We want our own 1.5 kW AC servo motor with a built-in absolute encoder. The customers are machine builders who put them in roll feeders, loaders and component mounters, and keep one on the shelf as a spare. A spare has to go in without new cables or fresh holes. Figure on 6,000 a year.

It runs from the usual 200 V three-phase amplifier, which gives 8.8 A continuous and 23 A peak and handles overload trips and stopping. We need 4.78 N m continuous and 11.9 N m peak, 3,000 rpm rated and 4,500 top. With a 10 kg cm² load it should reach 3,000 rpm in 35 ms. Rollers mark the web if the motor cogs, so keep cogging under 1% of rated torque. The encoder is 17-bit and must keep count of turns on a 3.6 V battery; it talks RS-485 on a 5 V supply. The shaft sees 686 N radially at the middle of its end and 196 N axially, for 20,000 hours at rated speed. Air is up to 40 °C, with no fan, and the motor bolts to a thick aluminium plate. IP65, and some customers put an oily gearbox on the front. No holding brake.

The machine side is fixed: 100 mm square flange, 95 h7 pilot 3 mm high, four M8 on a 115 circle, plain 24 h6 shaft standing out 45 mm with 40 usable. Cables end in MIL-DTL-5015 plugs, 22-23 for power and 20-29 for the encoder, coming in from above. Stay within 190 mm behind the flange, 110 mm above the shaft's axis and 6 kg. Our repair bench must be able to change the encoder without touching the bearings. We have turning, milling, grinding, winding, electronics assembly and painting here, and suppliers for forgings, every sort of casting, mouldings, pressings, extrusions, rubber, magnets, sheet metal and circuit boards.

**Design reasoning**

**Torque between four bolts**

The flange decides the section. The M8 bolts stand 57.5 mm from the axis and their 13 mm heads reach in to 51, so a round core of 84 mm is about what fits with a frame round it. Everything else shares 190 mm of length.

I try a 41 mm bore and a 64 mm core. Rated torque then asks for a shear of 4.78 / (2π × 0.02025² × 0.064) = 29 kPa in the air gap. An unfanned induction motor gives perhaps 10 kPa. Its core would be some 186 mm long, which is nearly the whole length limit, so the rotor carries permanent magnets.

A fatter rotor is the other option. At 50 mm diameter the core could shrink to 41 mm, but inertia at equal torque goes with diameter squared, from about 2.0 to about 3 kg cm². With the 10 kg cm² load that means 34 ms to 3,000 rpm, with hardly any margin, and it takes 5 mm from slots that are only 15 mm deep. I keep the rotor at 40 mm: 0.0012 kg m² × 314 rad/s / 11.9 N m = 32 ms.

**Closed slots, wound from outside**

Cogging wants slots without openings. A one-piece stator needs an opening that passes a winding needle. Separate teeth avoid that, but put twelve joints in the bore. I split the core the other way. The inner stack is a star of twelve 7 mm teeth, joined at the bore by bridges 0.5 mm thick. Wound bobbins slide on from outside, and a yoke is pressed over the tooth ends, 0.03 mm tight. The bridges leak some flux, and I accept that. Twelve teeth against ten poles keep what cogging is left small.

Both stacks are 128 stampings of 0.5 mm M400-50A. At 768,000 of each a year, dies are the only sensible process. The star's bore is pierced first and pilots the strip, so teeth and bore are concentric.

Each bobbin takes 31 turns of 1.0 mm wire in layers of 12, 10, 6 and 3. Four coils in series give 124 turns a phase. With about 0.95 T peak in the gap, 8.8 A gives 3 × 248 × 0.93 × 0.67 T × 0.064 m × 0.0203 m × 8.8 = 5.3 N m. At 23 A saturation matters, and I estimate 12.3 N m. Line voltage at 4,500 rpm without load is 0.60 × 471 / √3 = 163 V, inside the supply.

The bobbins are moulded in PPS-GF40, seamless between coil and core. Neighbouring coils are wound in pairs from one run of wire, which halves the joints. A ring-shaped board behind the core joins the pairs and forms the star point. Then the whole winding is potted in epoxy, for heat and for insulation.

**Holding the core in a warm frame**

A die-cast frame could include the connector housing, but it would need a large die and would put casting pores where the bore has to seal and grip. The section is constant, so I extrude it in 6063-T6, saw it to 102.5 mm and bore it. The corner reliefs, 8 mm in radius, leave the flange bolts their room. The connector pedestal becomes a small A380 casting on top.

The frame is shrunk on at 180 °C with at least 0.1 mm of interference. Aluminium outgrows steel by 84 × 75 K × 11.5e-6 = 0.072 mm at 95 °C, so 0.028 is left. Even a uniform 4 mm wall would then press with about 2 MPa and hold well over 100 N m, against 11.9. A shoulder stops the core in front, and resin set in a groove stops it behind.

**A shaft that grows and magnets that don't**

Four radially oriented neodymium rings sit on a C45 shaft, which is also their yoke. The shaft grows about 0.04 mm in diameter over 100 K and would split a tight ring. The seat is therefore 31.8 mm under a 32 mm bore, with elastic silicone in the 0.1 mm between. It is cured hot, together with a glass-fibre band. Brass rings at both ends take the balancing cuts.

In front, a 6206 locates the shaft. Its centre is 107.5 mm from the rear bearing's and 36.5 behind the load, so it carries 686 × 144 / 107.5 = 919 N. With 271 N of thrust and preload the equivalent load is about 1,060 N, and a 19.5 kN bearing lasts about 35,000 h at 3,000 rpm. A screwed retainer holds its outer ring.

The rear 6004 carries 233 N and slides under a 75 N wave washer, so the frame can lengthen. It runs in a steel sleeve, because an aluminium seat would open when warm. Even if the shaft were 26 mm thick throughout, it would bow only 0.004 mm between the bearings, against a 0.5 mm gap.

The front bracket is too thick in section for pressure die casting, so it is gravity-cast in A356. The rear bracket has thin ribbed walls and is pressure die-cast in A380. Both centre on turned spigots.

**Cool glass and dry joints**

A magnetic encoder is shorter and tougher, but its usual error of a tenth of a degree is some 36 counts of 131,072. I use a glass disc, an infrared lamp and a photodiode array. One count at the 19 mm track is 0.9 µm of arc, so even 5 µm of eccentricity costs 5.5 counts. The disc is centred under a camera, and the remaining error is measured on the finished motor and stored. A ring magnet and sensors count turns on the battery.

The encoder's base is PPS because it stands between a hot bracket and the electronics. I estimate the board under 75 °C with the frame at 95 °C.

An FKM lip seal, open side outward, faces gearbox oil; its lip runs at π × 0.03 × 75 = 7 m/s. O-rings close the four round joints, flat gaskets the pedestal and both receptacles, and sealing washers the retainer screws.

The receptacles are bought and wired at the bench. Three phase leads end in a keyed plug that stands in a frame window, so no lead rubs on its edge. The earth lead is screwed to bare frame. Seven signal wires run to a plug on the encoder board.

**Closing it up**

The wound stator slides into the hot frame along a pin and is potted. The balanced rotor comes in from the front with its bearing, retainer and bracket. The rear bearing, at 42 mm, is wider than the bore, so it is pressed on afterwards, followed by the rear bracket. The oil seal, power leads and pedestal follow, then the encoder. For repair, the cover, board, disc and base come off rearward and leave the bearing bracket in place; the pole angle and the disc's remaining error must then be measured again.

**Against the brief**

- Flange and plugs: met in size (100 mm, 115 circle, 22-23 and 20-29). The buyer must still give the pin order and protocol of the existing cables and amplifier.
- Pilot and shaft: missed in detail. The pilot's front 0.5 mm is stepped down to 89 mm, and the innermost 2 mm of the shaft's usable 40 are a grinding relief, 0.2 deep. The step must go, and the shaft's shoulder move back 2 mm.
- Length behind the flange 172 mm of 190, height above the axis 96 mm of 110: met.
- Mass about 5 kg of 6 (core 1.3, shaft 0.9, aluminium 1.5, the rest 1.4): met.
- Bearing life about 35,000 h of 20,000 needed: met by calculation for fatigue. How long the grease in the sealed bearings lasts when warm is to be calculated from its maker's data, then tested.
- Continuous torque 5.3 N m at 8.8 A, peak 12.3 at 23 A: calculated, to be tested. The peak's 3% margin needs a field calculation first.
- 32 ms of 35 to 3,000 rpm: met if peak torque is. Peak torque at that speed needs the full 200 V, so weak mains will stretch it; by how much has to be worked out.
- 4,500 rpm: not shown yet. Without load the voltage is 163 V warm and some 180 V with cold magnets; the drop under load must be added before it is tested.
- Cogging estimated under 0.02 N m, or 0.4%: to be tested.
- 17 bits, turn count on the battery, RS-485 on 5 V: to be tested with the finished encoder board, whose photodiode array, turn sensors and driver aren't in the model yet. The 17 bits are resolution; the disc is read at one place, so accuracy is lower.
- 40 °C air: to be tested. Copper loses 3 × 7.9² × 0.44 Ω × 1.35 = 111 W at rated torque, and much of it must leave through the customer's plate. Iron loss comes on top; the winding's temperature must be found with both.
- IP65: not met yet. Gearbox oil: to be tested. The power receptacle is rated IP67, but the encoder's has no rating of its own and must give way to a sealed 20-29 type.
- Encoder change without touching the bearings: met.

Three trade-offs remain. The potted winding can't be repaired, and the motor has no temperature sensor, so it relies on the amplifier's overload calculation. The frame is also thin beside each M5 thread, at 1.5 mm; I still owe the sum that it bears the bolts' tightening.

design.py (build123d, millimetres) builds the pieces and their assembly, and ends with product, the parts list, where each made piece names the folder of its shop programs. Its other words: bodies: what moves as one, the first standing still; joins: how the copies of a body hold; joints: a tree, each at 0 in the pose drawn; cables: drawn only; order: each copy with the way it comes from, and how far; show: about six seconds of the product at work; stands: false if it is held, hung or bolted down; mounted: what a wall, door or bench holds; in_place: wound, tied or threaded where it sits; yearly: how many are made in a year; spec: the ratings, loads, sizes and flows of such a product; drives: what moves each axis; tools: tool points with their payload. Part 1 of 2:

FILE: design.py
"""AC servo motor, 1.5 kW, 3000 rpm, 100 mm flange, with a 17-bit absolute encoder.

Pieces on the motor's axis are drawn with z along it, rearward, and y up. A station (..._AT) is a distance behind the flange face.
"""
import math

from build123d import *


# ---- shop standards
PITCH = {3: 0.5, 4: 0.7, 5: 0.8}
CLEARANCE = {3: 3.4, 4: 4.5, 5: 5.5}
DRILL_POINT = 140
DRAFT, CORE_DRAFT, PLASTIC_DRAFT, LEAST_DRAFT = 1.5, 2.5, 1, 0.5
LEAD_IN = 0.5
EDGE_BREAK, STEP_BREAK = 0.3, 0.2  # on the cut edges that a fitter's hand meets, and on the pilot's shallow step
REGISTER_PLAY, COVER_PLAY = 0.01, 0.2  # come off the spigot: those that centre a bearing or the optics are turned to j6 about this size, the cover's is moulded
DOWEL_D, DOWEL_L, DOWEL_DEEP, DOWEL_PLAY = 2, 8, 5, 0.05  # ISO 2338 m6, pressed into holes reamed P7: one clocks the encoder's base, one its hub
CORD, RECESS_WIDE, RECESS_DEEP = 1.5, 2.1, 1.15  # O-ring, and the recess that squeezes it

# ---- mounting face: IEC 60072 flange FF115, shaft end 24 h6
FLANGE, FLANGE_T, FLANGE_CORNER_D, FLANGE_CORNER_R = 100, 10, 135, 2.5
MOUNT_CIRCLE, MOUNT_HOLE = 115, 9
PILOT_D, PILOT_H, PILOT_FACE_D, PILOT_STEP = 95, 3, 89, 0.5
UNDERCUT_DEEP, UNDERCUT_FLAT, UNDERCUT_W = 0.2, 0.3, 0.7  # after DIN 509 E: the flange seats on a bore that has no chamfer
SHAFT_D, SHAFT_OUT, SHAFT_USABLE = 24, 45, 40
AXIS_H = FLANGE / 2

# ---- frame
FRAME_AT, FRAME_END, FRAME_W, RIB_W, RELIEF_R = 17.5, 120, 92, 65, 8
FRAME_L = FRAME_END - FRAME_AT
GROOVES, GROOVE_W, GROOVE_DEEP = (23.5, 28), 2, 1.5
TIE_X, TIE_Y, TIE_BORE, TIE_SEAT, TIE_TAP = 28.5, 44.5, 9, 7, 12
TIES = [(sx * TIE_X, sy * TIE_Y) for sx in (1, -1) for sy in (1, -1)]
FRONT_SPIGOT_D = 83  # the step from here to the core's seat stops the stator
WINDOW_W, WINDOW_AT, WINDOW_END, WINDOW_R = 22, 105, 113.5, 3.2  # the phase plug stands in it, so that no lead meets its edge
EARTH_X, EARTH_TAP = 9.5, 5.8
PIN_D, PIN_L, PIN_FIT, PIN_X, PIN_TIP, PIN_AT = 3, 12, 0.01, 11, 39.5, 94  # pressed in first, and still tight in the hot frame: the yoke's keyway runs on it as the core enters
LOCK_AT, LOCK_W, LOCK_DEEP = 100, 2, 0.8  # the resin sets in this groove, and stops the stator rearward

# ---- front bearing and seal
SEAL_D, SEAL_OD, SEAL_W = 30, 45, 7
FRONT_BEARING, FRONT_BEARING_AT = (30, 62, 16), 6  # 6206: over 30,000 h at 3000 rpm under the full radial and axial load
RETAINER_AT = FRONT_BEARING_AT + FRONT_BEARING[2]
RETAINER_CIRCLE, RETAINER_BORE, RETAINER_SEAT = 70, 15, 2
RETAINER_T, RETAINER_OD, RETAINER_ID, RETAINER_LOBE = 4, 72, 56, 4.5
RETAINER_NIP = 0.15  # the bearing stands proud of its boss by more than its width may fall short, 0.12
FRONT_SPIGOT_END = RETAINER_AT - RETAINER_NIP
WASHER_OD, WASHER_T = 13, 1
CLIP_GROOVE, CLIP_SLOT, CLIP_T, CLIP_ROOM = 28.6, 1.6, 1.5, 41  # DIN 471

# ---- stator: a star of 12 bridged teeth takes ready-wound bobbins from outside, and the yoke is pressed over it
# Two pairs of coils in series make a phase: 124 turns, 0.44 ohm cold, in star. With the magnets at 100 C they give 5.3 N m at 8.8 A and 12.3 N m at 23 A.
# The slots are closed and face 10 poles, so cogging stays under 0.02 N m and ripple at 2%.
TEETH, CORE_D, BORE_D, SHEET_T, SHEETS, CORE_AT = 12, 84, 41, 0.5, 128, 34  # each stack is bonded under load and gauged to its length, within 0.25
TOOTH_STEP, CORE_L = 360 / TEETH, SHEETS * SHEET_T
CORE_END = CORE_AT + CORE_L
SHRINK_FIT = 0.1  # the least: the seat is 84 M7, from nominal down to 0.035 under. At 95 C 0.028 is left, which holds 300 N m; it lasts to 124 C
TOOTH_W, SLOT_TOP, SLOT_FLOOR, BRIDGE_W, BRIDGE_T, SLOT_R = 7, 22.1, 37, 2, 0.5, 0.4
TONGUE_H, TONGUE_R, TONGUE_FIT, KEYWAY_PLAY = 0.8, 0.5, 0.03, 0.1  # each tooth's end is tight in its groove in the yoke; the fit is on the diameter
BOBBIN_WALL, BOBBIN_PLAY, BOBBIN_END_PLAY, BED_H, BED_R = 0.92, 0.03, 0.2, 1.6, 1.2
BOBBIN_FILLET = BOBBIN_WALL / 2  # at the root of both flanges; under the wire's own radius, so it costs no turn
WINDING_H, INNER_FLANGE, OUTER_FLANGE, FLANGE_GAP = 13, 4, 6.5, 0.2  # the flanges stand so far past the stack's ends, and so far from the slot's middle
WINDING_END, BOBBIN_WAIST = SLOT_FLOOR - BOBBIN_WALL, SLOT_FLOOR - BOBBIN_WALL - WINDING_H / 2
WIRE_D, WIRE_STEP, WIRE_BEND, LAYERS = 1, 1.08, 1.5, (12, 10, 6, 3)  # bare, over the enamel; each layer lies in the grooves of the one below
END_X, END_Y, END_PROUD, TROUGH_W, TROUGH_OUT = 4.7, 37.7, 1.2, 1.05, 38.6
START_RISE, FINISH_RISE = 2.2, 4.7  # behind the stack: the wire enters a coil's first layer, and leaves its last
LINK_Y, LINK_BEND = 40, 1.2  # the link between the coils of a pair passes outside the bobbins' posts
SEPARATOR_T, SEPARATOR_H, SEPARATOR_LAP = 0.25, 17, 6
RING_ID, RING_OD, RING_T, RING_HOLE = 44, 80.6, 1.6, 1.4  # the coils' ends are stripped, and cut to a point that finds its hole
RING_AT = CORE_END + OUTER_FLANGE
HEADER_W, HEADER_T, HEADER_L, HEADER_Y, HEADER_PITCH = 19.6, 7, 14.5, 25.5, 5.7
HEADER_PIN_D, HEADER_PIN_L, HEADER_PIN_Y, CRIMP_D = 1.2, 2.4, 27.5, 2.8
CELL_W, CELL_DEEP, CELL_KEY, PHASE_PLUG, PLUG_GRIP = 4.4, 9, 1.2, (18.2, 5.6, 13), 0.02
RESIN_AT, RESIN_ID, RESIN_COVER = 27, 41.5, 2.4  # 1.2 of resin or more lies over every turn, end and joint

# ---- rotor: radially oriented rings, magnetised with 10 poles after banding; 0.5 running gap
MAGNET_ID, MAGNET_OD, MAGNET_ROWS, ROTOR_D, GLUE = 32, 39.6, 4, 40, 0.05
MAGNET_BOND = 0.1  # an elastic layer: the shaft grows with heat, and the brittle rings don't
MAGNET_STEP, MAGNET_SEAT_D = CORE_L / MAGNET_ROWS, MAGNET_ID - 2 * MAGNET_BOND
COLLAR_D, BALANCE_L = 36, 3
JOURNAL_FIT, REAR_SHOULDER_D, NECK_D, STUB_D, STUB_L, STUB_TAP = 0.004, 26, 18, 10, 7.5, 10
CENTRE_D, CENTRE_PILOT, CENTRE_DEEP = 4.6, 2, 5
GRIND_RELIEF = (2, 0.2)

# ---- rear bracket and bearing
REAR_T, REAR_SPIGOT_H, REAR_WALL, BOLT_RELIEF_R = 5, 4, 3, 5
REAR_BEARING, REAR_BEARING_AT, REAR_PLAY = (20, 42, 12), 115.5, 0.005  # 6004
REAR_BOSS_D, REAR_BOSS_H, REAR_RIBS, REAR_RIB_W = 56, 5.5, 6, 2.5
WAVE_OD, WAVE_ID, WAVE_T, WAVE_H = 41.6, 35, 0.5, 2  # 4 high when free, 75 N at this height
SHIM_ID, SHIM_T = 30, 0.5  # keeps its crests off the aluminium
WAVE_AT = REAR_BEARING_AT + REAR_BEARING[2]
SLEEVE_OD, SLEEVE_FIT, SLEEVE_AT = 48, 0.09, FRAME_END - REAR_BOSS_H  # steel, so that the bearing's play stays small when warm; still tight at 95 C
SLEEVE_L = WAVE_AT + WAVE_H + SHIM_T - SLEEVE_AT
CREEP_RING_AT, CREEP_GROOVE_W, CREEP_GROOVE_DEEP = 124, 2, 1.25  # an O-ring keeps the outer ring centred and from creeping round

# ---- encoder housing
BASE_AT, COVER_AT, MOTOR_END = 132.5, 138, 172
OCTAGON_AF, OCTAGON_D = 82, 99
REAR_L, BASE_T, COVER_L = BASE_AT - FRAME_END, COVER_AT - BASE_AT, MOTOR_END - COVER_AT
REGISTER_D, REGISTER_H, REGISTER_DEEP, REGISTER_WALL = 74, 2.5, 2.8, 3
EAR_R, EAR_SKEW, EAR_T, EAR_SEAT, EAR_NOTCH, EAR_TAP = 44.5, 6, 8, 4, 6.2, 8
BASE_SCREW_BORE, BASE_SCREW_SEAT, BASE_DOWEL_R, BASE_DOWEL_ANGLE = 6, 2.2, 42, 24
DOWEL_SLOT_L = 2.5  # it points at the axis: the register alone centres the base, and the dowel only clocks it
EAR_CORES = ((-13.5, 43.3, 4.2), (0, 44, 3.4), (13.5, 43.3, 4.2))  # lightening holes by each corner: angle, radius, diameter
BARREL_D, BARREL_EDGE, COVER_WALL, COVER_ROOM_D = 78.5, 2, 2.5, 72.8
NECK_W, NECK_TOP, NECK_CORNER, NECK_TAP = 38, 58.5, 3, 7
NECK_ROOM, NECK_ROOM_ACROSS, NECK_FLOOR, NECK_WINDOW_AT = 32, 35.6, 44, 6

# ---- encoder
# Its moulded base is the heat barrier: with the frame at 95 C in air of 40 C, the board stays under 75 C.
# The disc's tracks are centred on the hub's bore within 0.005, under a camera, before the glue is cured. What error is left, and the poles' angle, are measured on the finished motor and stored.
HUB_AT, DISC_AT, BOARD_AT = 140, 149, 153.5
DISC_D, DISC_ID, DISC_T, DISC_FLOAT, TRACK_R = 46, 16, 1.5, 0.2, 19
HUB_D, HUB_FLANGE_D, HUB_FLANGE_T, HUB_PILOT_H, HUB_PLAY, HUB_DOWEL_R = 19, 24, 2, 2, 0.005, 7
TURN_MAGNET = (15, 10, 5)
HUB_L = DISC_AT - HUB_AT + HUB_PILOT_H + TURN_MAGNET[2]
GRATING, GRATING_GAP = (9, 8, 1), 0.8  # the gap outlasts 0.4 of summed tolerances and 0.1 of warm growth
GRATING_AT = DISC_AT - GRATING_GAP - GRATING[2]
NEST_DEEP, NEST_WALL = 0.6, 1.3  # the grating's nest and the board's pegs come from one half of the mould
LAMP_D, LAMP_L, LAMP_RIM_D, LAMP_RIM_T, LAMP_LEAD, LAMP_PITCH = 5, 8.6, 5.8, 1, 3.2, 2.54
BOARD_D, BOARD_T, BOARD_HOLE, BOARD_SCREW_HOLE, POST_R, POST_D, INSERT_D, INSERT_L = 64, 1.6, 18, 3.2, 28, 7.6, 4, 5
PILLAR_D, PEG_D, PEG_H, PEG_HOLES = 4.2, 2.45, 2.5, (2.5, 2.7)  # the peg by the optics locates the board, the far one clocks it
SOCKET_PITCH, SOCKET_W, SOCKET_H, PLUG_H, PLUG_SEAT = 2, 4.5, 6, 6.5, 1.5  # JST PH
SIGNAL_WAYS, SIGNAL_SOCKET, LAMP_SOCKET = 7, (0, 18), (15, -21)
LAMP_WAY, LAMP_WIRE_HOLE, BOARD_NOTCH = (15, -27), 4, 6  # the LED's wires rise here, through the base and past the board's rim

# ---- pedestal and receptacles: MIL-DTL-5015 box mount, shells 22 and 20
POWER_AT, SIGNAL_AT, PEDESTAL_TOP, PEDESTAL_WALL, PEDESTAL_ROOF, PEDESTAL_BOSS_R = 96, 152.5, 73, 3.3, 3, 3.4
PEDESTAL_W, PEDESTAL_REAR, PEDESTAL_EDGE, NOSE_R = 42, 22, 1.5, 75
NOSE = (33, 31.8, 29.3)  # ahead of the receptacle's axis at foot, middle and top
PEDESTAL_HOLE, PEDESTAL_TAP = 30, 7.5
GASKET_T, GASKET_GAP, GASKET_WEB = 1, 0.85, 3.3
FOOT_GASKET_T, FOOT_GAP = 1.5, 1.15  # between two milled faces; a sheet that is 0.15 thin is still squeezed by 15%
LAND_W, LAND_PLAY = 1, 0.2  # at nose and rear the foot stands on the bare frame: its earth, and the gasket's stop
PEDESTAL_H = PEDESTAL_TOP - AXIS_H - FOOT_GAP
LUG_W, LUG_T, LUG_L, LUG_TUBE, LUG_BORE, LUG_BARREL = 8, 1.6, 14, 4.2, 2.6, 7
SHELL_FLANGE_T, SHELL_H, SHELL_BACK, INSERT_TOP, CUP_L, SHELL_PITCH = 3.2, 19, 6, 1.5, 4, 25.4 / 18
POWER = dict(flange=41, holes=31.75, thread=34.9, bore=30.8, back=27, pin=2.4, cup=3.6, tip=19.5)  # 1 3/8-18 UNEF, insert 22-23
SIGNAL = dict(flange=38, holes=29.4, thread=31.75, bore=27.6, back=26, pin=1.6, cup=2.2, tip=14.5)  # 1 1/4-18 UNEF, insert 20-29


def polar(radius, angle):
    return radius * math.cos(math.radians(angle)), radius * math.sin(math.radians(angle))


POWER_WAYS = [polar(8.1, 81 + k * 360 / 7) for k in range(7)] + [(0, 0)]
POWER_PINS = POWER_WAYS[:4]  # A, B, C, D: U, V, W, earth
SIGNAL_WAYS_ALL = [polar(9.3, 90 + k * 30) for k in range(12)] + [polar(4.7, 54 + k * 72) for k in range(5)]
SIGNAL_PINS = [SIGNAL_WAYS_ALL[k] for k in (3, 4, 1, 13, 0, 12, 7)]
MOUNTS = [polar(MOUNT_CIRCLE / 2, 45 + 90 * k) for k in range(4)]
RETAINER_SCREWS = [polar(RETAINER_CIRCLE / 2, 90 + 120 * k) for k in range(3)]
COVER_SCREWS = [polar(EAR_R, 45 - EAR_SKEW + 90 * k) for k in range(4)]
BASE_SCREWS = [polar(EAR_R, 45 + EAR_SKEW + 90 * k) for k in range(4)]
POSTS = [polar(POST_R, 120 * k) for k in range(3)]
PEGS = [(0, -POST_R), (0, POST_R)]
HEADER_PINS = [(k * HEADER_PITCH, HEADER_PIN_Y) for k in (-1, 0, 1)]  # U, V, W
BASE_DOWEL, HUB_DOWEL = polar(BASE_DOWEL_R, BASE_DOWEL_ANGLE), (0, HUB_DOWEL_R)
BOTTOM = (Align.CENTER, Align.CENTER, Align.MIN)
SEMS_STACK = {3: 1.3, 4: 1.7}  # spring washer and plain washer together


# ---------------------------------------------------------------- shared features
def square(side):
    return [(sx * side / 2, sy * side / 2) for sx in (1, -1) for sy in (1, -1)]


def lean(height, angle=DRAFT):
    return height * math.tan(math.radians(angle))


def turned(profile):
    """A solid of revolution about z from (radius, z) corners."""
    with BuildPart() as solid:
        with BuildSketch(Plane.XZ):
            with BuildLine():
                Polyline(profile, close=True)
            make_face()
        revolve(axis=Axis.Z)
    return solid.part


def ring(inner_d, outer_d, start, end):
    return turned([(inner_d / 2, start), (outer_d / 2, start), (outer_d / 2, end), (inner_d / 2, end)])


def tap_drill(size, depth):
    """Diameter, and depth to the point, of the drill under a blind thread."""
    d = size - PITCH[size]
    return d, depth + 2 * PITCH[size] + d / 2 / math.tan(math.radians(DRILL_POINT / 2))


def tapped_hole(size, depth):
    """A blind thread that runs from z = 0 toward -z."""
    d, point = tap_drill(size, depth)
    shoulder = depth + 2 * PITCH[size]
    return turned([(0, 0), (size / 2, 0), (size / 2, -depth), (d / 2, -depth), (d / 2, -shoulder), (0, -point)])


def dowel_drill(d, depth):
    """Diameter, and depth to the point, of the drill under a blind reamed hole."""
    pilot_d = round(20 * (d - 0.1)) / 20
    return pilot_d, depth + 0.8 + pilot_d / 2 / math.tan(math.radians(DRILL_POINT / 2))


def dowel_hole(d, depth):
    """A blind reamed hole that runs from z = 0 toward -z."""
    pilot_d, point = dowel_drill(d, depth)
    return turned([(0, 0), (d / 2, 0), (d / 2, -depth), (pilot_d / 2, -depth), (pilot_d / 2, -depth - 0.8), (0, -point)])


def cross_outline(corner):
    """The body's section: four ribs, with reliefs for the mounting bolts between them."""
    with BuildSketch() as outline:
        Rectangle(RIB_W, FLANGE)
        Rectangle(FRAME_W, RIB_W)
        inner = [v for v in outline.vertices() if max(abs(v.X), abs(v.Y)) < RIB_W / 2 + 1]
        outer = [v for v in outline.vertices() if v not in inner]
        fillet(outer, corner)
        fillet([v for v in outline.vertices() if max(abs(v.X), abs(v.Y)) < RIB_W / 2 + 0.1], RELIEF_R)
    return outline.sketch


def octagon_outline():
    with BuildSketch() as outline:
        Rectangle(OCTAGON_AF, OCTAGON_AF)
        Rectangle(OCTAGON_D - 1, OCTAGON_D - 1, rotation=45, mode=Mode.INTERSECT)
        fillet(outline.vertices(), 2)
    return outline.sketch


def register_bore(d, depth):
    """Corners of a bore for a spigot, with the O-ring's recess at its mouth on z = 0."""
    r = d / 2
    return [(r + RECESS_WIDE, 0), (r + RECESS_WIDE, RECESS_DEEP), (r, RECESS_DEEP), (r, depth)]


def spigot(d, root, tip, play=REGISTER_PLAY):
    """Corners of a spigot from its root to its chamfered tip."""
    r, way = (d - play) / 2, math.copysign(LEAD_IN, tip - root)
    return [(r, root), (r, tip - way), (r - LEAD_IN, tip)]


# ---------------------------------------------------------------- housing
def flange_outline():
    with BuildSketch() as outline:
        Rectangle(FLANGE, FLANGE)
        Circle(FLANGE_CORNER_D / 2, mode=Mode.INTERSECT)
        fillet(outline.vertices(), FLANGE_CORNER_R)
    return outline.sketch


def front_flange():
    """Flange and neck as the die forms them."""
    with BuildPart() as flange:
        extrude(flange_outline(), amount=FLANGE_T, taper=DRAFT)
        fillet(flange.edges().group_by(Axis.Z)[-1], 1)
        extrude(cross_outline(2.5), amount=FRAME_AT, taper=DRAFT)
        fillet(flange.edges().group_by(Axis.Z)[-1], 1)
    return flange.part


def front_bore():
    """Seal seat, room for the circlip, and the bearing's shoulder and seat, from the front."""
    seal, seat, floor = SEAL_OD / 2, FRONT_BEARING[1] / 2, SEAL_W - PILOT_H
    relief, face = FRONT_BEARING_AT - 0.6, FRONT_SPIGOT_END
    return [(seal + LEAD_IN, -PILOT_H), (seal, LEAD_IN - PILOT_H), (seal, floor), (CLIP_ROOM / 2, floor), (CLIP_ROOM / 2, relief), (RETAINER_ID / 2, relief),
            (RETAINER_ID / 2, FRONT_BEARING_AT), (seat, FRONT_BEARING_AT), (seat, face - LEAD_IN), (seat + LEAD_IN, face)]


def pilot():
    """Corners from the pilot's face to the undercut at its root."""
    rim, face, r = PILOT_STEP - PILOT_H, PILOT_FACE_D / 2, PILOT_D / 2
    return [(face - STEP_BREAK, -PILOT_H), (face, STEP_BREAK - PILOT_H), (face, rim), (r - EDGE_BREAK, rim), (r, rim + EDGE_BREAK),
            (r, -UNDERCUT_W), (r - UNDERCUT_DEEP, -UNDERCUT_FLAT), (r - UNDERCUT_DEEP, 0)]


def make_front_bracket():
    with BuildPart() as bracket:
        add(front_flange())
        add(turned([(0, -PILOT_H), *pilot(), (0, 0)]))
        add(turned([(0, FRAME_AT), *spigot(FRONT_SPIGOT_D, FRAME_AT, FRONT_SPIGOT_END), (0, FRONT_SPIGOT_END)]))
        add(turned([(0, -PILOT_H), *front_bore(), (0, FRONT_SPIGOT_END)]), mode=Mode.SUBTRACT)
        with Locations(MOUNTS):
            Hole(MOUNT_HOLE / 2)
        with Locations(Plane.YX):
            with Locations([(y, x) for x, y in TIES]):
                CounterBoreHole(CLEARANCE[5] / 2, TIE_BORE / 2, TIE_SEAT)
            with Locations([(y, x, PILOT_H) for x, y in RETAINER_SCREWS]):
                CounterBoreHole(CLEARANCE[4] / 2, RETAINER_BORE / 2, PILOT_H + RETAINER_SEAT)
        pilot_face, _, mounting_face = bracket.faces().filter_by(Plane.XY).sort_by(Axis.Z)[:3]
        mouths = [e for face in (pilot_face, mounting_face) for hole in face.inner_wires() for e in hole.edges() if e.radius < SEAL_D / 2]
        chamfer([*mounting_face.outer_wire().edges(), *mouths], EDGE_BREAK)
    return bracket.part


def frame_outline():
    with BuildSketch() as outline:
        add(cross_outline(1))
        places = [side * g for g in GROOVES for side in (1, -1)]
        with Locations([(p, side * FLANGE / 2) for p in places for side in (1, -1)]):
            RectangleRounded(GROOVE_W, 2 * GROOVE_DEEP, 0.5, mode=Mode.SUBTRACT)
        with Locations([(side * FRAME_W / 2, p) for p in places for side in (1, -1)]):
            RectangleRounded(2 * GROOVE_DEEP, GROOVE_W, 0.5, mode=Mode.SUBTRACT)
    return outline.sketch


def frame_bore():
    """From the front: recess, register, the stator's shoulder and seat, recess."""
    recess, step = CORE_D / 2 + RECESS_WIDE, CORE_AT - FRAME_AT
    front, seat, rear = FRONT_SPIGOT_D / 2, CORE_D / 2, FRAME_L - RECESS_DEEP
    return [(recess, 0), (recess, RECESS_DEEP), (front, RECESS_DEEP), (front, step), (seat, step), (seat, rear - 0.3), (seat + 0.3, rear), (recess, rear), (recess, FRAME_L)]


def make_frame():
    top = Plane((0, FLANGE / 2, POWER_AT - FRAME_AT), x_dir=(-1, 0, 0), z_dir=(0, 1, 0))  # at the power receptacle's axis
    with BuildPart() as frame:
        extrude(frame_outline(), amount=FRAME_L)
        add(turned([(0, 0), *frame_bore(), (0, FRAME_L)]), mode=Mode.SUBTRACT)
        add(ring(0, CORE_D + 2 * LOCK_DEEP, LOCK_AT - FRAME_AT, LOCK_AT + LOCK_W - FRAME_AT), mode=Mode.SUBTRACT)
        with Locations([Location((x, y, FRAME_L)) for x, y in TIES], [Location((x, y, 0), (180, 0, 0)) for x, y in TIES]):
            add(tapped_hole(5, TIE_TAP), mode=Mode.SUBTRACT)
        with BuildSketch(top):
            with Locations((0, (WINDOW_AT + WINDOW_END) / 2 - POWER_AT)):
                RectangleRounded(WINDOW_W, WINDOW_END - WINDOW_AT, WINDOW_R)
        extrude(amount=-RIB_W / 4, mode=Mode.SUBTRACT)
        with Locations(top):
            with Locations(square(POWER["holes"])):
                add(tapped_hole(3, PEDESTAL_TAP), mode=Mode.SUBTRACT)
            with Locations((EARTH_X, 0)):
                add(tapped_hole(4, EARTH_TAP), mode=Mode.SUBTRACT)
            with Locations((-PIN_X, PIN_AT - POWER_AT)):
                Hole((PIN_D - PIN_FIT) / 2, PIN_L)
    return frame.part


def rear_plate():
    """Plate and eight-sided boss as the die forms them."""
    with BuildPart() as boss:
        extrude(octagon_outline(), amount=REAR_L, taper=DRAFT)
        with Locations([(x, y, REAR_T) for x, y in TIES]):
            Cone(BOLT_RELIEF_R, BOLT_RELIEF_R + lean(REAR_L, CORE_DRAFT), REAR_L, align=BOTTOM, mode=Mode.SUBTRACT)
    with BuildPart() as plate:
        extrude(cross_outline(1.5), amount=REAR_T, taper=DRAFT)
        fillet(plate.edges().group_by(Axis.Z)[-1], 0.8)
        add(boss.part)
    return plate.part


def rear_pockets():
    """The ribbed room round the bearing boss, the dish inside the encoder's register, and the cored corners"""
    mouth, floor = -REAR_BOSS_H - 1, REAR_L - REAR_WALL
    boss, wall, slope = REAR_BOSS_D / 2, CORE_D / 2 - REAR_WALL, lean(floor - mouth, CORE_DRAFT)
    dish, top = REGISTER_D / 2 - REGISTER_WALL, REAR_L + REGISTER_H + 1
    with BuildPart() as pockets:
        add(turned([(boss, mouth), (wall, mouth), (wall - slope, floor), (boss + slope, floor)]))
        fillet(pockets.edges().group_by(Axis.Z)[-1], 1.5)
        with BuildSketch(Plane.XY.offset(floor)):
            with PolarLocations((boss + wall) / 2, REAR_RIBS):
                Rectangle(wall - boss + 4, REAR_RIB_W + 2 * lean(floor, CORE_DRAFT))
        extrude(amount=-floor, taper=CORE_DRAFT, mode=Mode.SUBTRACT)
        add(turned([(0, REAR_L), (dish, REAR_L), (dish + lean(top - REAR_L, 10), top), (0, top)]))
        for angle, radius, d in EAR_CORES:
            with Locations((0, 0, REAR_WALL)):
                with PolarLocations(radius, 4, start_angle=45 + angle):
                    Cone(d / 2 - lean(REAR_L - REAR_WALL, CORE_DRAFT), d / 2 + lean(1, CORE_DRAFT), REAR_L + 1 - REAR_WALL, align=BOTTOM)
    return pockets.part


def rear_bore():
    seat, floor = SLEEVE_OD / 2, SLEEVE_L - REAR_BOSS_H
    return [(seat + LEAD_IN, -REAR_BOSS_H), (seat, LEAD_IN - REAR_BOSS_H), (seat, floor), (NECK_D / 2 + 0.5, floor), (NECK_D / 2 + 0.5, REAR_L)]


def make_rear_bracket():
    top = REAR_L + REGISTER_H
    with BuildPart() as bracket:
        add(rear_plate())
        add(turned([(0, 0), *spigot(CORE_D, 0, -REAR_SPIGOT_H), (0, -REAR_SPIGOT_H)]))
        add(turned([(0, REAR_L), *spigot(REGISTER_D, REAR_L, top), (0, top)]))
        add(ring(0, REAR_BOSS_D + 2, -REAR_BOSS_H, 0))
        add(rear_pockets(), mode=Mode.SUBTRACT)
        add(turned([(0, -REAR_BOSS_H), *rear_bore(), (0, REAR_L)]), mode=Mode.SUBTRACT)
        with Locations(TIES):
            Hole(CLEARANCE[5] / 2)
        with Locations([(x, y, REAR_L) for x, y in COVER_SCREWS + BASE_SCREWS]):
            add(tapped_hole(3, EAR_TAP), mode=Mode.SUBTRACT)
        with Locations((*BASE_DOWEL, REAR_L)):
            add(dowel_hole(DOWEL_D, DOWEL_DEEP), mode=Mode.SUBTRACT)
    return bracket.part


def sleeve_sides():
    """Corners of the outside and of the bore, each from the mouth to the end that goes in first."""
    rim, bore = (SLEEVE_OD + SLEEVE_FIT) / 2, (REAR_BEARING[1] + REAR_PLAY) / 2
    return [(rim, 0), (rim, SLEEVE_L - 2 * LEAD_IN), (rim - LEAD_IN, SLEEVE_L)], [(bore + LEAD_IN, 0), (bore, 2 * LEAD_IN), (bore, SLEEVE_L)]


def make_bearing_sleeve():
    """Its bore is drawn as it is after pressing, when it is sized to 42 H5"""
    (outside, bore), groove = sleeve_sides(), CREEP_RING_AT - SLEEVE_AT - CREEP_GROOVE_W / 2
    with BuildPart() as sleeve:
        add(turned(outside + bore[::-1]))
        add(ring(0, REAR_BEARING[1] + 2 * CREEP_GROOVE_DEEP, groove, groove + CREEP_GROOVE_W), mode=Mode.SUBTRACT)
    return sleeve.part


def pedestal_outline(inset=0):
    """The foot, about the receptacle's axis; y is rearward."""
    with BuildSketch() as outline:
        with Locations((0, PEDESTAL_REAR - inset)):
            Rectangle(PEDESTAL_W - 2 * inset, NOSE_R, align=(Align.CENTER, Align.MAX))
        with Locations((0, NOSE_R - NOSE[0])):
            Circle(NOSE_R - inset, mode=Mode.INTERSECT)
        fillet(outline.vertices(), PEDESTAL_EDGE)
    return outline.sketch


def pedestal_nose(inset=0):
    """The bowed, leaning front, turned about an upright far behind it."""
    centre = NOSE_R - NOSE[0]
    bow = [(inset - reach, k * PEDESTAL_H / 2) for k, reach in enumerate(NOSE)]
    with BuildPart() as nose:
        with BuildSketch(Plane.YZ):
            with BuildLine():
                ThreePointArc(bow)
                Polyline(bow[0], (centre, 0), (centre, PEDESTAL_H), bow[-1])
            make_face()
        revolve(axis=Axis((0, centre, 0), (0, 0, 1)), revolution_arc=180)
    return nose.part.rotate(Axis((0, centre, 0), (0, 0, 1)), -90)


def pedestal_skin():
    with BuildPart() as skin:
        with BuildSketch():
            with Locations((0, PEDESTAL_REAR)):
                Rectangle(PEDESTAL_W, NOSE_R, align=(Align.CENTER, Align.MAX))
        extrude(amount=PEDESTAL_H, taper=1)
        add(pedestal_nose(), mode=Mode.INTERSECT)
        fillet([e for e in skin.edges() if e.center().Z > 1], PEDESTAL_EDGE)
    return skin.part


def pedestal_opening(wall, boss):
    """The way through the foot: the outline less its wall and four screw bosses"""
    post, long = POWER["holes"] / 2, 6 * boss
    with BuildSketch() as opening:
        add(pedestal_outline(wall))
        add(between_lands(LAND_PLAY + wall), mode=Mode.INTERSECT)
        for side in (1, -1):
            with Locations((side * (post - boss + long / 2), -post)):
                SlotOverall(long, 2 * boss, mode=Mode.SUBTRACT)
            with Locations((side * (post - boss + long / 2), post - boss + long / 2)):
                RectangleRounded(long, long, boss, mode=Mode.SUBTRACT)
    return opening.sketch


def pedestal_room():
    with BuildPart() as room:
        extrude(pedestal_opening(PEDESTAL_WALL, PEDESTAL_BOSS_R), amount=PEDESTAL_H - PEDESTAL_ROOF, taper=2)
        add(pedestal_nose(LAND_W + LAND_PLAY + PEDESTAL_WALL + 0.1), mode=Mode.INTERSECT)
    return room.part


def between_lands(inset):
    with BuildSketch() as band:
        with Locations((0, PEDESTAL_REAR - LAND_W - inset)):
            Rectangle(2 * PEDESTAL_W, NOSE_R, align=(Align.CENTER, Align.MAX))
        with Locations((0, NOSE_R - NOSE[0])):
            Circle(NOSE_R - LAND_W - inset, mode=Mode.INTERSECT)
    return band.sketch


def make_pedestal():
    with BuildPart() as pedestal:
        add(pedestal_skin())
        add(pedestal_room(), mode=Mode.SUBTRACT)
        with Locations((0, 0, PEDESTAL_H - PEDESTAL_ROOF)):
            Cone(PEDESTAL_HOLE / 2, PEDESTAL_HOLE / 2 - lean(PEDESTAL_ROOF, 5), PEDESTAL_ROOF, align=BOTTOM, mode=Mode.SUBTRACT)
        extrude(pedestal.faces().sort_by(Axis.Z)[0], amount=FOOT_GAP)
        extrude(between_lands(0), amount=-FOOT_GAP, mode=Mode.SUBTRACT)
        with Locations(square(POWER["holes"])):
            Hole(CLEARANCE[3] / 2)
    return pedestal.part


def make_pedestal_gasket():
    with BuildPart() as gasket:
        with BuildSketch():
            add(pedestal_outline())
            add(between_lands(LAND_PLAY), mode=Mode.INTERSECT)
            add(pedestal_opening(GASKET_WEB, CLEARANCE[3] / 2 + GASKET_WEB), mode=Mode.SUBTRACT)
            with Locations(square(POWER["holes"])):
                Circle(CLEARANCE[3] / 2, mode=Mode.SUBTRACT)
        extrude(amount=FOOT_GASKET_T)
    return gasket.part


def retainer_outline():
    with BuildSketch() as outline:
        Circle(RETAINER_OD / 2)
        with PolarLocations(RETAINER_CIRCLE / 2 - RETAINER_LOBE, 3, start_angle=90):
            SlotCenterToCenter(2 * RETAINER_LOBE, 2 * RETAINER_LOBE)
        fillet([v for v in outline.vertices() if abs(math.hypot(v.X, v.Y) - RETAINER_OD / 2) < 0.01 and abs(v.Y) > 0.01], 3)
    return outline.sketch


def make_bearing_retainer():
    with BuildPart() as retainer:
        extrude(retainer_outline(), amount=RETAINER_T)
        Hole(RETAINER_ID / 2)
        with Locations(RETAINER_SCREWS):
            Hole(4 / 2)  # M4
    return retainer.part


# ---------------------------------------------------------------- stator
def tooth_place(k):
    """Teeth 0 and 1, which carry the first pair of coils, stand to each side of the top."""
    return Rot(0, 0, (k - 0.5) * TOOTH_STEP)


def slot_outline():
    """The slot on +y, from its bridge to the yoke."""
    side = [Vector(BRIDGE_W / 2, BORE_D / 2 + BRIDGE_T), *((tooth_place(0) * Pos(-TOOTH_W / 2, y)).position for y in (SLOT_TOP, SLOT_FLOOR))]
    with BuildSketch() as slot:
        Polygon(*side, (0, SLOT_FLOOR / math.cos(math.radians(TOOTH_STEP / 2))), *[(-p.X, p.Y) for p in reversed(side)], align=None)
        fillet([v for v in slot.vertices() if v.Y < SLOT_TOP + 1], SLOT_R)
    return slot.sketch


def tongues(fit=0):
    """The outer ends of all the teeth, which lie on one circle."""
    with BuildSketch() as ends:
        with PolarLocations(SLOT_FLOOR, TEETH, start_angle=TOOTH_STEP / 2):
            Rectangle(4 * TONGUE_H, TOOTH_W)
        Circle(SLOT_FLOOR + TONGUE_H + fit / 2, mode=Mode.INTERSECT)
        fillet([v for v in ends.vertices() if math.hypot(v.X, v.Y) > SLOT_FLOOR], TONGUE_R)
    return ends.sketch


def make_star_lamination():
    with BuildPart() as lamination:
        with BuildSketch():
            RegularPolygon(SLOT_FLOOR - TONGUE_H, TEETH, major_radius=False)
            Circle(BORE_D / 2, mode=Mode.SUBTRACT)
            with PolarLocations(0, TEETH):
                add(slot_outline(), mode=Mode.SUBTRACT)
            add(tongues(TONGUE_FIT))
        extrude(amount=SHEET_T)
    return lamination.part


def make_yoke_lamination():
    with BuildPart() as lamination:
        with BuildSketch():
            Circle((CORE_D + SHRINK_FIT) / 2)
            RegularPolygon(SLOT_FLOOR, TEETH, major_radius=False, mode=Mode.SUBTRACT)
            add(tongues(), mode=Mode.SUBTRACT)
            with Locations((PIN_X, PIN_TIP - KEYWAY_PLAY)):
                RectangleRounded(PIN_D + KEYWAY_PLAY, PIN_L, 0.3, align=(Align.CENTER, Align.MIN), mode=Mode.SUBTRACT)
        extrude(amount=SHEET_T)
    return lamination.part


def across_tooth(y):
    """A plane across the tooth on +y, about the middle of the stack, whose front face is at z = 0."""
    return Plane((0, y, CORE_L / 2), x_dir=(1, 0, 0), z_dir=(0, 1, 0))


def round_tooth(start, end, half_width, past, corner):
    """A block with round corners about the tooth, from one radius to another."""
    with BuildPart() as block:
        with BuildSketch(across_tooth(start)):
            RectangleRounded(2 * half_width, CORE_L + 2 * past, corner)
        extrude(amount=end - start)
    return block.part


def winding_bed(start, wound=0):
    """The bobbin's barrel with so much wire on it, from a radius to the outer flange."""
    return round_tooth(start, WINDING_END, TOOTH_W / 2 + BOBBIN_PLAY + BOBBIN_WALL + wound, BED_H + wound, BED_R + wound)


def bobbin_flanges():
    starts = (WINDING_END - WINDING_H - BOBBIN_WALL, WINDING_END)
    return [round_tooth(y, y + BOBBIN_WALL, lean(y, TOOTH_STEP / 2) - FLANGE_GAP, past, past / 2) for y, past in zip(starts, (INNER_FLANGE, OUTER_FLANGE))]


def bobbin_posts():
    """They overhang the yoke at the rear, and carry the connection board."""
    with BuildPart() as posts:
        with Locations([(side * END_X, SLOT_FLOOR, CORE_L + OUTER_FLANGE) for side in (1, -1)]):
            Box(TROUGH_W + 2 * BOBBIN_WALL, TROUGH_OUT - SLOT_FLOOR, OUTER_FLANGE - BED_H + BOBBIN_WALL, align=(Align.CENTER, Align.MIN, Align.MAX))
    return posts.part


def winding_room():
    """Between the flanges, which lean apart toward their edges."""
    wide, inner = TOOTH_W + BOBBIN_WALL + OUTER_FLANGE, WINDING_END - WINDING_H
    edges = [(wide, inner - lean(wide, LEAST_DRAFT)), (wide, WINDING_END + lean(wide, LEAST_DRAFT))]
    with BuildPart() as room:
        with BuildSketch(Plane.XY.offset(CORE_L / 2)):
            Polygon((0, inner), *edges, (0, WINDING_END), *[(-x, y) for x, y in reversed(edges)], align=None)
        extrude(amount=CORE_L / 2 + OUTER_FLANGE + 1, both=True)
    return room.part


def make_bobbin():
    """The whole insulation between coil and core, without a seam. Its window grips the tooth at its waist, and opens toward both ends."""
    inner = WINDING_END - WINDING_H - BOBBIN_WALL
    with BuildPart() as bobbin:
        add([*bobbin_flanges(), bobbin_posts()])
        add(winding_room(), mode=Mode.SUBTRACT)
        add(round_tooth(inner, SLOT_FLOOR, TOOTH_W / 2 + BOBBIN_PLAY + BOBBIN_WALL, BED_H, BED_R))
        fillet([e for e in bobbin.edges(Select.NEW) if inner + BOBBIN_FILLET < e.center().Y < SLOT_FLOOR - BOBBIN_FILLET], BOBBIN_FILLET)
        with BuildSketch(across_tooth(BOBBIN_WAIST)):
            Rectangle(TOOTH_W + 2 * BOBBIN_PLAY, CORE_L + 2 * BOBBIN_END_PLAY)
        extrude(amount=SLOT_FLOOR - BOBBIN_WAIST, both=True, taper=-LEAST_DRAFT, mode=Mode.SUBTRACT)
        with Locations([(side * END_X, WINDING_END - BOBBIN_FILLET, CORE_L + BED_H) for side in (1, -1)]):  # troughs: one grips the link, the other stands the coil's end under its hole
            Box(TROUGH_W, TROUGH_OUT, OUTER_FLANGE, align=(Align.CENTER, Align.MIN, Align.MIN), mode=Mode.SUBTRACT)
    return bobbin.part


def coil_layers():
    """Each layer's inner end, and the winding's thickness over it."""
    return [(WINDING_END - (turns + k % 2 / 2) * WIRE_STEP, WIRE_STEP * (1 + k * math.cos(math.radians(30)))) for k, turns in enumerate(LAYERS)]


def coil_wires(side):
    """The end that stands up to the board, and half of the link; side is 1 for the coil and -1 for the reverse coil.

    Both start low in the trough on +x and finish high in the one on -x, so the link runs from the coil's last layer into the reverse coil's first.
    It is the slack for sliding both onto their teeth, and is laid into the coil's trough once they are seated.
    """
    x, y = side * END_X, WINDING_END - 0.6 * WIRE_STEP
    end_z, link_z = (CORE_L + rise for rise in (START_RISE, FINISH_RISE)[::side])
    corner, other_corner = Vector(-x, LINK_Y, link_z), Vector(x, LINK_Y, end_z).rotate(Axis.Z, side * TOOTH_STEP)
    with BuildLine() as end:
        FilletPolyline((x, y, end_z), (x, END_Y, end_z), (x, END_Y, CORE_L + OUTER_FLANGE + RING_T + END_PROUD), radius=WIRE_BEND)
    with BuildLine() as link:
        FilletPolyline((-x, y, link_z), corner, (corner + other_corner) / 2, radius=LINK_BEND)
    with BuildPart() as wires:
        for path in (end.wire(), link.wire()):
            with BuildSketch(Plane(path @ 0, z_dir=path % 0)):
                Circle(WIRE_D / 2)
            sweep(path=path)
    return wires.part


def coil_turns():
    """Wound on the bobbin under tension, away from the core."""
    with BuildPart() as turns:
        add([winding_bed(start, wound) for start, wound in coil_layers()])
        add(winding_bed(SLOT_TOP), mode=Mode.SUBTRACT)
        ends = turns.faces().filter_by(Plane.XZ).sort_by(Axis.Y)
        fillet([e for end in (ends[0], ends[-1]) for e in end.inner_wires()[0].edges()], WIRE_D / 2)  # the first layer's first and last turn
    return turns.part


def make_coil():
    """The first of a pair: wound clockwise, seen from the bore, from its end at the board to the link."""
    with BuildPart() as coil:
        add(coil_turns())
        add(coil_wires(1))
    return coil.part


def make_reverse_coil():
    """The second, in the same run of wire: wound anticlockwise from the link to its end at the board, so that the two teeth have opposite poles."""
    with BuildPart() as coil:
        add(coil_turns())
        add(coil_wires(-1))
    return coil.part


def coil_end(k):
    return tuple((tooth_place(k) * Pos(END_X * (-1) ** k, END_Y)).position)[:2]


def separator_place(k):
    """On the bridge of a slot in which two phases meet, one lap ahead of the stack's front face."""
    return Rot(0, 0, (2 * k + 1) * TOOTH_STEP) * Pos(0, BORE_D / 2 + BRIDGE_T, -SEPARATOR_LAP)


def make_phase_separator():
    with BuildPart() as separator:
        Box(SEPARATOR_T, SEPARATOR_H, CORE_L + 2 * SEPARATOR_LAP, align=(Align.CENTER, Align.MIN, Align.MIN))
    return separator.part


def make_connection_board():
    with BuildPart() as board:
        Cylinder(RING_OD / 2, RING_T, align=BOTTOM)
        Hole(RING_ID / 2)
        with Locations([coil_end(k) for k in range(TEETH)], HEADER_PINS):
            Hole(RING_HOLE / 2)
    return board.part


def plug_cells(grip=0):
    """Three square cells; the middle one has two corners cut, and each outer one the corner next to it, as the key."""
    with BuildSketch() as cells:
        with GridLocations(HEADER_PITCH, 0, 3, 1):
            Rectangle(CELL_W + grip, CELL_W + grip)
        chamfer([v for v in cells.vertices() if abs(v.X) < CELL_W and v.Y > 0], CELL_KEY)
    return cells.sketch


def make_header_contact():
    """From the board, round a right angle, into its cell; the header's mouth is at z = 0."""
    foot = HEADER_PIN_Y - HEADER_Y - HEADER_L
    with BuildLine() as path:
        FilletPolyline((0, -HEADER_T / 2 - HEADER_PIN_L, foot), (0, 0, foot), (0, 0, -CELL_DEEP / 4), radius=HEADER_PIN_D)
    with BuildPart() as contact:
        with BuildSketch(Plane.XY.offset(-CELL_DEEP / 4)):
            Circle(HEADER_PIN_D / 2)
        sweep(path=path.wire())
    return contact.part


def make_phase_header():
    with BuildPart() as header:
        Box(HEADER_W, HEADER_T, HEADER_L, align=(Align.CENTER, Align.CENTER, Align.MAX))
        extrude(plug_cells(), amount=-CELL_DEEP, mode=Mode.SUBTRACT)
        with GridLocations(HEADER_PITCH, 0, 3, 1):
            add(make_header_contact(), mode=Mode.SUBTRACT)
    return header.part


def make_plug_contact():
    """A socket for the header's pin, and the barrel that is crimped on the lead"""
    return ring(HEADER_PIN_D, CRIMP_D, -CELL_DEEP, PHASE_PLUG[2])


def make_phase_plug():
    with BuildPart() as plug:
        Box(*PHASE_PLUG, align=BOTTOM)
        fillet(plug.edges().filter_by(Axis.Z), 1.5)
        extrude(plug_cells(PLUG_GRIP), amount=-CELL_DEEP)
        chamfer(plug.edges().group_by(Axis.Z)[0], 0.4)
        with GridLocations(HEADER_PITCH, 0, 3, 1):
            Hole(CRIMP_D / 2)
    return plug.part


def make_potting_resin():
    """Poured under vacuum into the frame, round a mandrel, with a silicone plug in the window; z = 0 is the stack's front face."""
    front, board, lock = RESIN_AT - CORE_AT, RING_AT - CORE_AT, LOCK_AT - CORE_AT
    bore, seat, rear = RESIN_ID / 2, CORE_D / 2, board + RING_T + RESIN_COVER
    with BuildPart() as pole:
        add([*bobbin_flanges(), bobbin_posts(), winding_bed(WINDING_END - WINDING_H, BOBBIN_FILLET), *(winding_bed(start, wound) for start, wound in coil_layers())])
    with BuildPart() as pair:
        add([tooth_place(k) * part for k, side in enumerate((1, -1)) for part in (pole.part, coil_wires(side))])
        add(separator_place(0) * make_phase_separator())
    with BuildPart() as resin:
        add(turned([(bore, front), (FRONT_SPIGOT_D / 2, front), (FRONT_SPIGOT_D / 2, 0), (bore, 0)]))
        add(turned([(bore, CORE_L), (seat, CORE_L), (seat, lock), (seat + LOCK_DEEP, lock), (seat + LOCK_DEEP, lock + LOCK_W), (seat, lock + LOCK_W), (seat, rear), (bore, rear)]))
        with BuildSketch():
            with PolarLocations(0, TEETH):
                add(slot_outline())
        extrude(amount=CORE_L)
        add(ring(RING_ID, RING_OD, board, board + RING_T), mode=Mode.SUBTRACT)
        with Locations((0, HEADER_Y, board + RING_T)):
            Box(HEADER_W, CORE_D, HEADER_T, align=(Align.CENTER, Align.MIN, Align.MIN), mode=Mode.SUBTRACT)
        with Locations(HEADER_PINS):
            add(ring(0, HEADER_PIN_D, board + RING_T - HEADER_PIN_L, board), mode=Mode.SUBTRACT)
        with PolarLocations(0, TEETH // 2):
            add(pair.part, mode=Mode.SUBTRACT)
    return resin.part


# ---------------------------------------------------------------- rotor
def shaft_front():
    """Corners from the tip to the collar, which is the bearing's shoulder and the magnets' stop."""
    r, journal, tip, shoulder = SHAFT_D / 2, (FRONT_BEARING[0] + JOURNAL_FIT) / 2, -SHAFT_OUT, SHAFT_USABLE - SHAFT_OUT
    return [(r - LEAD_IN, tip), (r, tip + LEAD_IN), (r, shoulder), (journal - 0.4, shoulder), (journal, shoulder + 1), (journal, RETAINER_AT), (COLLAR_D / 2, RETAINER_AT)]


def shaft_rear():
    """Corners from the encoder's end to the collar."""
    stub, journal, seat = (STUB_D - HUB_PLAY) / 2, (REAR_BEARING[0] + JOURNAL_FIT) / 2, MAGNET_SEAT_D / 2
    end, past, step, collar = HUB_AT + STUB_L, REAR_BEARING_AT + REAR_BEARING[2] + 1, CORE_END + BALANCE_L + 1, CORE_AT - BALANCE_L
    return [(stub - LEAD_IN, end), (stub, end - LEAD_IN), (stub, HUB_AT), (NECK_D / 2, HUB_AT), (NECK_D / 2, past), (journal - 0.4, past), (journal, past - 1),
            (journal, REAR_BEARING_AT), (REAR_SHOULDER_D / 2, REAR_BEARING_AT), (REAR_SHOULDER_D / 2, step), (seat - 0.4, step), (seat, step - 1), (seat, collar), (COLLAR_D / 2, collar)]


def make_shaft():
    tip, end, shoulder = -SHAFT_OUT, HUB_AT + STUB_L, SHAFT_USABLE - SHAFT_OUT
    cone = (CENTRE_D - CENTRE_PILOT) / 2 / math.tan(math.radians(30))
    with BuildPart() as shaft:
        add(turned([(0, tip), *shaft_front(), *shaft_rear()[::-1], (0, end)]))
        add(ring(CLIP_GROOVE, COLLAR_D, FRONT_BEARING_AT - CLIP_SLOT, FRONT_BEARING_AT), mode=Mode.SUBTRACT)
        add(ring(SHAFT_D - 2 * GRIND_RELIEF[1], COLLAR_D, shoulder - GRIND_RELIEF[0], shoulder), mode=Mode.SUBTRACT)
        add(turned([(0, tip), (CENTRE_D / 2, tip), (CENTRE_PILOT / 2, tip + cone), (CENTRE_PILOT / 2, tip + CENTRE_DEEP - 0.6), (0, tip + CENTRE_DEEP)]), mode=Mode.SUBTRACT)
        add(turned([(0, end), (CENTRE_D / 2, end), (CENTRE_PILOT / 2, end - cone), (0, end - cone)]), mode=Mode.SUBTRACT)  # second centre for grinding
        with Locations((0, 0, end)):
            add(tapped_hole(4, STUB_TAP), mode=Mode.SUBTRACT)
        with Locations((*HUB_DOWEL, HUB_AT)):
            add(dowel_hole(DOWEL_D, DOWEL_DEEP), mode=Mode.SUBTRACT)  # its dowel clocks the magnetiser as well as the hub
    return shaft.part


def make_magnet():
    with BuildPart() as magnet:
        add(ring(MAGNET_ID, MAGNET_OD, 0, MAGNET_STEP - GLUE))
        chamfer(magnet.edges().filter_by(GeomType.CIRCLE).group_by(SortBy.RADIUS)[0], 0.3)
    return magnet.part


def make_magnet_band():
    return ring(MAGNET_OD, ROTOR_D, 0, CORE_L)


def make_balance_ring():
    bore, rim = MAGNET_ID / 2, MAGNET_OD / 2
    with BuildPart() as balance:
        add(turned([(bore + LEAD_IN, 0), (rim, 0), (rim, BALANCE_L), (bore + LEAD_IN, BALANCE_L), (bore, BALANCE_L - LEAD_IN), (bore, LEAD_IN)]))
    return balance.part

# ---------------------------------------------------------------- encoder
def base_features():
    """On the floor of the base: three posts and two pegged pillars for the board, and the lamp's boss with the grating's nest."""
    high, seat = BOARD_AT - COVER_AT, GRATING_AT - BASE_AT
    with BuildPart() as features:
        with Locations([(x, y, BASE_T) for x, y in POSTS]):
            Cone(POST_D / 2, POST_D / 2 - lean(high, PLASTIC_DRAFT), high, align=BOTTOM)
        with Locations([(x, y, BASE_T) for x, y in PEGS]):
            add(turned([(0, 0), (PILLAR_D / 2, 0), (PILLAR_D / 2 - lean(high, PLASTIC_DRAFT), high), (PEG_D / 2, high), (PEG_D / 2, high + PEG_H - 0.8), (PEG_D / 2 - 0.4, high + PEG_H), (0, high + PEG_H)]))
        with BuildSketch(Plane.XY.offset(BASE_T)):
            with Locations((0, -TRACK_R)):
                RectangleRounded(GRATING[0] + 2 * NEST_WALL, GRATING[1] + 2 * NEST_WALL, NEST_WALL)
        extrude(amount=seat + NEST_DEEP - BASE_T, taper=PLASTIC_DRAFT)
        with Locations((0, -TRACK_R, seat)):
            Box(GRATING[0] + GLUE, GRATING[1] + GLUE, NEST_DEEP, align=BOTTOM, mode=Mode.SUBTRACT)
    return features.part


def base_blank():
    """The base without its turned bore and its holes."""
    dish, top = REGISTER_D / 2 - REGISTER_WALL, BASE_T + REGISTER_H
    with BuildPart() as blank:
        extrude(octagon_outline(), amount=BASE_T, taper=DRAFT)
        add(turned([(dish, BASE_T), *spigot(REGISTER_D, BASE_T, top, COVER_PLAY), (dish + lean(REGISTER_H, 10), top)]))
        add(base_features())
    return blank.part


def cored(d, root, tip):
    """A moulded hole that has the diameter d at its tip."""
    return turned([(0, root), (d / 2 + lean(abs(tip - root), LEAST_DRAFT), root), (d / 2, tip), (0, tip)])


def base_front_holes():
    """For the shaft, the LED and its wires, and under the inserts."""
    with BuildPart() as holes:
        add(cored(NECK_D + 2, 0, BASE_T))
        with Locations(LAMP_WAY):
            add(cored(LAMP_WIRE_HOLE, 0, BASE_T))
        with Locations((0, -TRACK_R)):
            add([cored(LAMP_RIM_D + 0.2, 0, BASE_T), cored(LAMP_D + GLUE, BASE_T, GRATING_AT - BASE_AT)])
        with Locations(POSTS):
            add(cored(CLEARANCE[3], 0, BOARD_AT - BASE_AT - INSERT_L - 1))
    return holes.part


def base_rear_holes(start=0):
    """For the inserts, the screws and the dowel, and those that lighten the corners."""
    top = BOARD_AT - BASE_AT
    with BuildPart() as holes:
        with Locations(POSTS):
            add(ring(0, INSERT_D, top - INSERT_L - 1, top))
        with Locations(COVER_SCREWS + BASE_SCREWS):
            add(cored(CLEARANCE[3], BASE_T, start))
        with Locations(BASE_SCREWS):
            add(cored(BASE_SCREW_BORE, BASE_T, BASE_SCREW_SEAT))
        with BuildSketch(Plane.XY.offset(start)):
            with Locations(BASE_DOWEL):
                SlotOverall(DOWEL_SLOT_L, DOWEL_D + DOWEL_PLAY, rotation=BASE_DOWEL_ANGLE)
        extrude(amount=BASE_T - start)
        for angle, radius, d in EAR_CORES[::2]:
            with PolarLocations(radius, 4, start_angle=45 + angle):
                add(cored(d - 1.2 * (angle > 0), BASE_T, BASE_SCREW_SEAT))
    return holes.part


def make_encoder_base():
    with BuildPart() as base:
        add(base_blank())
        add(turned([(0, 0), *register_bore(REGISTER_D, REGISTER_DEEP), (0, REGISTER_DEEP)]), mode=Mode.SUBTRACT)
        add([base_front_holes(), base_rear_holes()], mode=Mode.SUBTRACT)
    return base.part


def neck_plane(height):
    """Across the cover's neck: x as the cover's, y toward the front."""
    return Plane((0, height, SIGNAL_AT - COVER_AT), x_dir=(1, 0, 0), z_dir=(0, 1, 0))


def cover_skin(top=NECK_TOP):
    half, parting = NECK_W / 2, SIGNAL_AT - COVER_AT
    widest, clear = half + lean(half + parting, 1), OCTAGON_AF / 2 + 0.6
    with BuildPart() as neck:
        with BuildSketch(neck_plane(top)) as plan:
            Polygon((half, -half), (widest, parting), (widest - 0.2, half), (0.2 - widest, half), (-widest, parting), (-half, -half), align=None)
            fillet([v for v in plan.vertices() if abs(abs(v.Y) - half) < 0.01], NECK_CORNER)
        extrude(amount=BARREL_D / 4 - top)
        with BuildSketch(Plane.YZ):  # the neck overhangs the base
            Polygon((0, 0), (0, -half), (clear + lean(half, 3), -half), (clear, 0), align=None)
        extrude(amount=NECK_W, both=True, mode=Mode.SUBTRACT)
    with BuildPart() as skin:
        extrude(octagon_outline(), amount=EAR_T, taper=DRAFT)
        with BuildSketch(Plane.XY.offset(EAR_T)):
            with PolarLocations(EAR_R + EAR_NOTCH, 4, start_angle=45 - EAR_SKEW):
                SlotCenterToCenter(2 * EAR_NOTCH, EAR_NOTCH + 2 * lean(EAR_T - EAR_SEAT, 4))
        extrude(amount=EAR_SEAT - EAR_T, taper=4, mode=Mode.SUBTRACT)
        with Locations((0, 0, EAR_T)):
            Cone(BARREL_D / 2, BARREL_D / 2 - lean(COVER_L - EAR_T), COVER_L - EAR_T, align=BOTTOM)
        fillet(skin.edges().group_by(Axis.Z)[-1], BARREL_EDGE)
        add(neck.part)
    return skin.part


def cover_room():
    deep = COVER_L - COVER_WALL
    with BuildPart() as room:
        Cone(COVER_ROOM_D / 2, COVER_ROOM_D / 2 - lean(deep, 2), deep, align=BOTTOM)
        fillet(room.edges().group_by(Axis.Z)[-1], 1.5)
    return room.part


def neck_way():
    """Room for the receptacle's back, and the window under it for the wires"""
    top, low = NECK_TOP + 1, COVER_ROOM_D / 2 - 6
    with BuildPart() as way:
        with BuildSketch(neck_plane(top)) as way_in:
            Rectangle(NECK_ROOM, NECK_ROOM)
            Rectangle(NECK_ROOM_ACROSS, NECK_ROOM_ACROSS, rotation=45, mode=Mode.INTERSECT)
            fillet(way_in.vertices(), 2)
        extrude(amount=low - top, taper=2)
        with BuildSketch(Plane.YZ):
            Polygon((0, -NECK_W), (NECK_FLOOR, -NECK_W), (NECK_FLOOR, NECK_WINDOW_AT), (0, NECK_WINDOW_AT + lean(NECK_FLOOR, 3)), align=None)
        extrude(amount=NECK_W, both=True, mode=Mode.SUBTRACT)
    return way.part


def make_encoder_cover():
    with BuildPart() as cover:
        add(cover_skin())
        add([cover_room(), neck_way()], mode=Mode.SUBTRACT)
        add(turned([(0, 0), *register_bore(REGISTER_D, REGISTER_DEEP), (0, REGISTER_DEEP)]), mode=Mode.SUBTRACT)
        with Locations(COVER_SCREWS):
            Hole(CLEARANCE[3] / 2, EAR_T)
        with Locations(neck_plane(NECK_TOP)):
            with Locations(square(SIGNAL["holes"])):
                add(tapped_hole(3, NECK_TAP), mode=Mode.SUBTRACT)
    return cover.part


def hub_outside():
    """Corners from the face that meets the shaft's shoulder to the nose."""
    body, pilot_r, seat, nose = HUB_D / 2, (DISC_ID - DISC_FLOAT) / 2, DISC_AT - HUB_AT, (TURN_MAGNET[1] - GLUE) / 2
    return [(body, 0), (body, seat - HUB_FLANGE_T), (HUB_FLANGE_D / 2, seat - HUB_FLANGE_T), (HUB_FLANGE_D / 2, seat), (pilot_r, seat), (pilot_r, seat + HUB_PILOT_H - 0.3),
            (pilot_r - 0.3, seat + HUB_PILOT_H), (nose, seat + HUB_PILOT_H), (nose, HUB_L - 0.3), (nose - 0.3, HUB_L)]


def make_disc_hub():
    bore, deep = STUB_D / 2, STUB_L + 0.5
    with BuildPart() as hub:
        add(turned([*hub_outside(), (0, HUB_L), (0, deep), (bore, deep), (bore, LEAD_IN), (bore + LEAD_IN, 0)]))
        Hole(CLEARANCE[4] / 2)
        with Locations(Location(HUB_DOWEL, (180, 0, 0))):
            add(dowel_hole(DOWEL_D + DOWEL_PLAY, DOWEL_DEEP), mode=Mode.SUBTRACT)
    return hub.part


def make_code_disc():
    return ring(DISC_ID, DISC_D, 0, DISC_T)


def make_grating():
    with BuildPart() as grating:
        Box(*GRATING, align=BOTTOM)
    return grating.part


def make_turn_magnet():
    return ring(TURN_MAGNET[1], TURN_MAGNET[0], 0, TURN_MAGNET[2])


def make_lamp():
    with BuildPart() as lamp:
        Cylinder(LAMP_D / 2, LAMP_L, align=BOTTOM)
        fillet(lamp.edges().group_by(Axis.Z)[-1], LAMP_D / 2 - 0.1)
        Cylinder(LAMP_RIM_D / 2, LAMP_RIM_T, align=BOTTOM)
        with Locations((0, LAMP_PITCH / 2), (0, -LAMP_PITCH / 2)):
            Box(0.5, 0.5, LAMP_LEAD, align=(Align.CENTER, Align.CENTER, Align.MAX))
    return lamp.part


def make_encoder_board():
    with BuildPart() as board:
        Cylinder(BOARD_D / 2, BOARD_T, align=BOTTOM)
        Hole(BOARD_HOLE / 2)
        with Locations(POSTS):
            Hole(BOARD_SCREW_HOLE / 2)
        for place, d in zip([*PEGS, LAMP_WAY], [*PEG_HOLES, BOARD_NOTCH]):
            with Locations(place):
                Hole(d / 2)
    return board.part
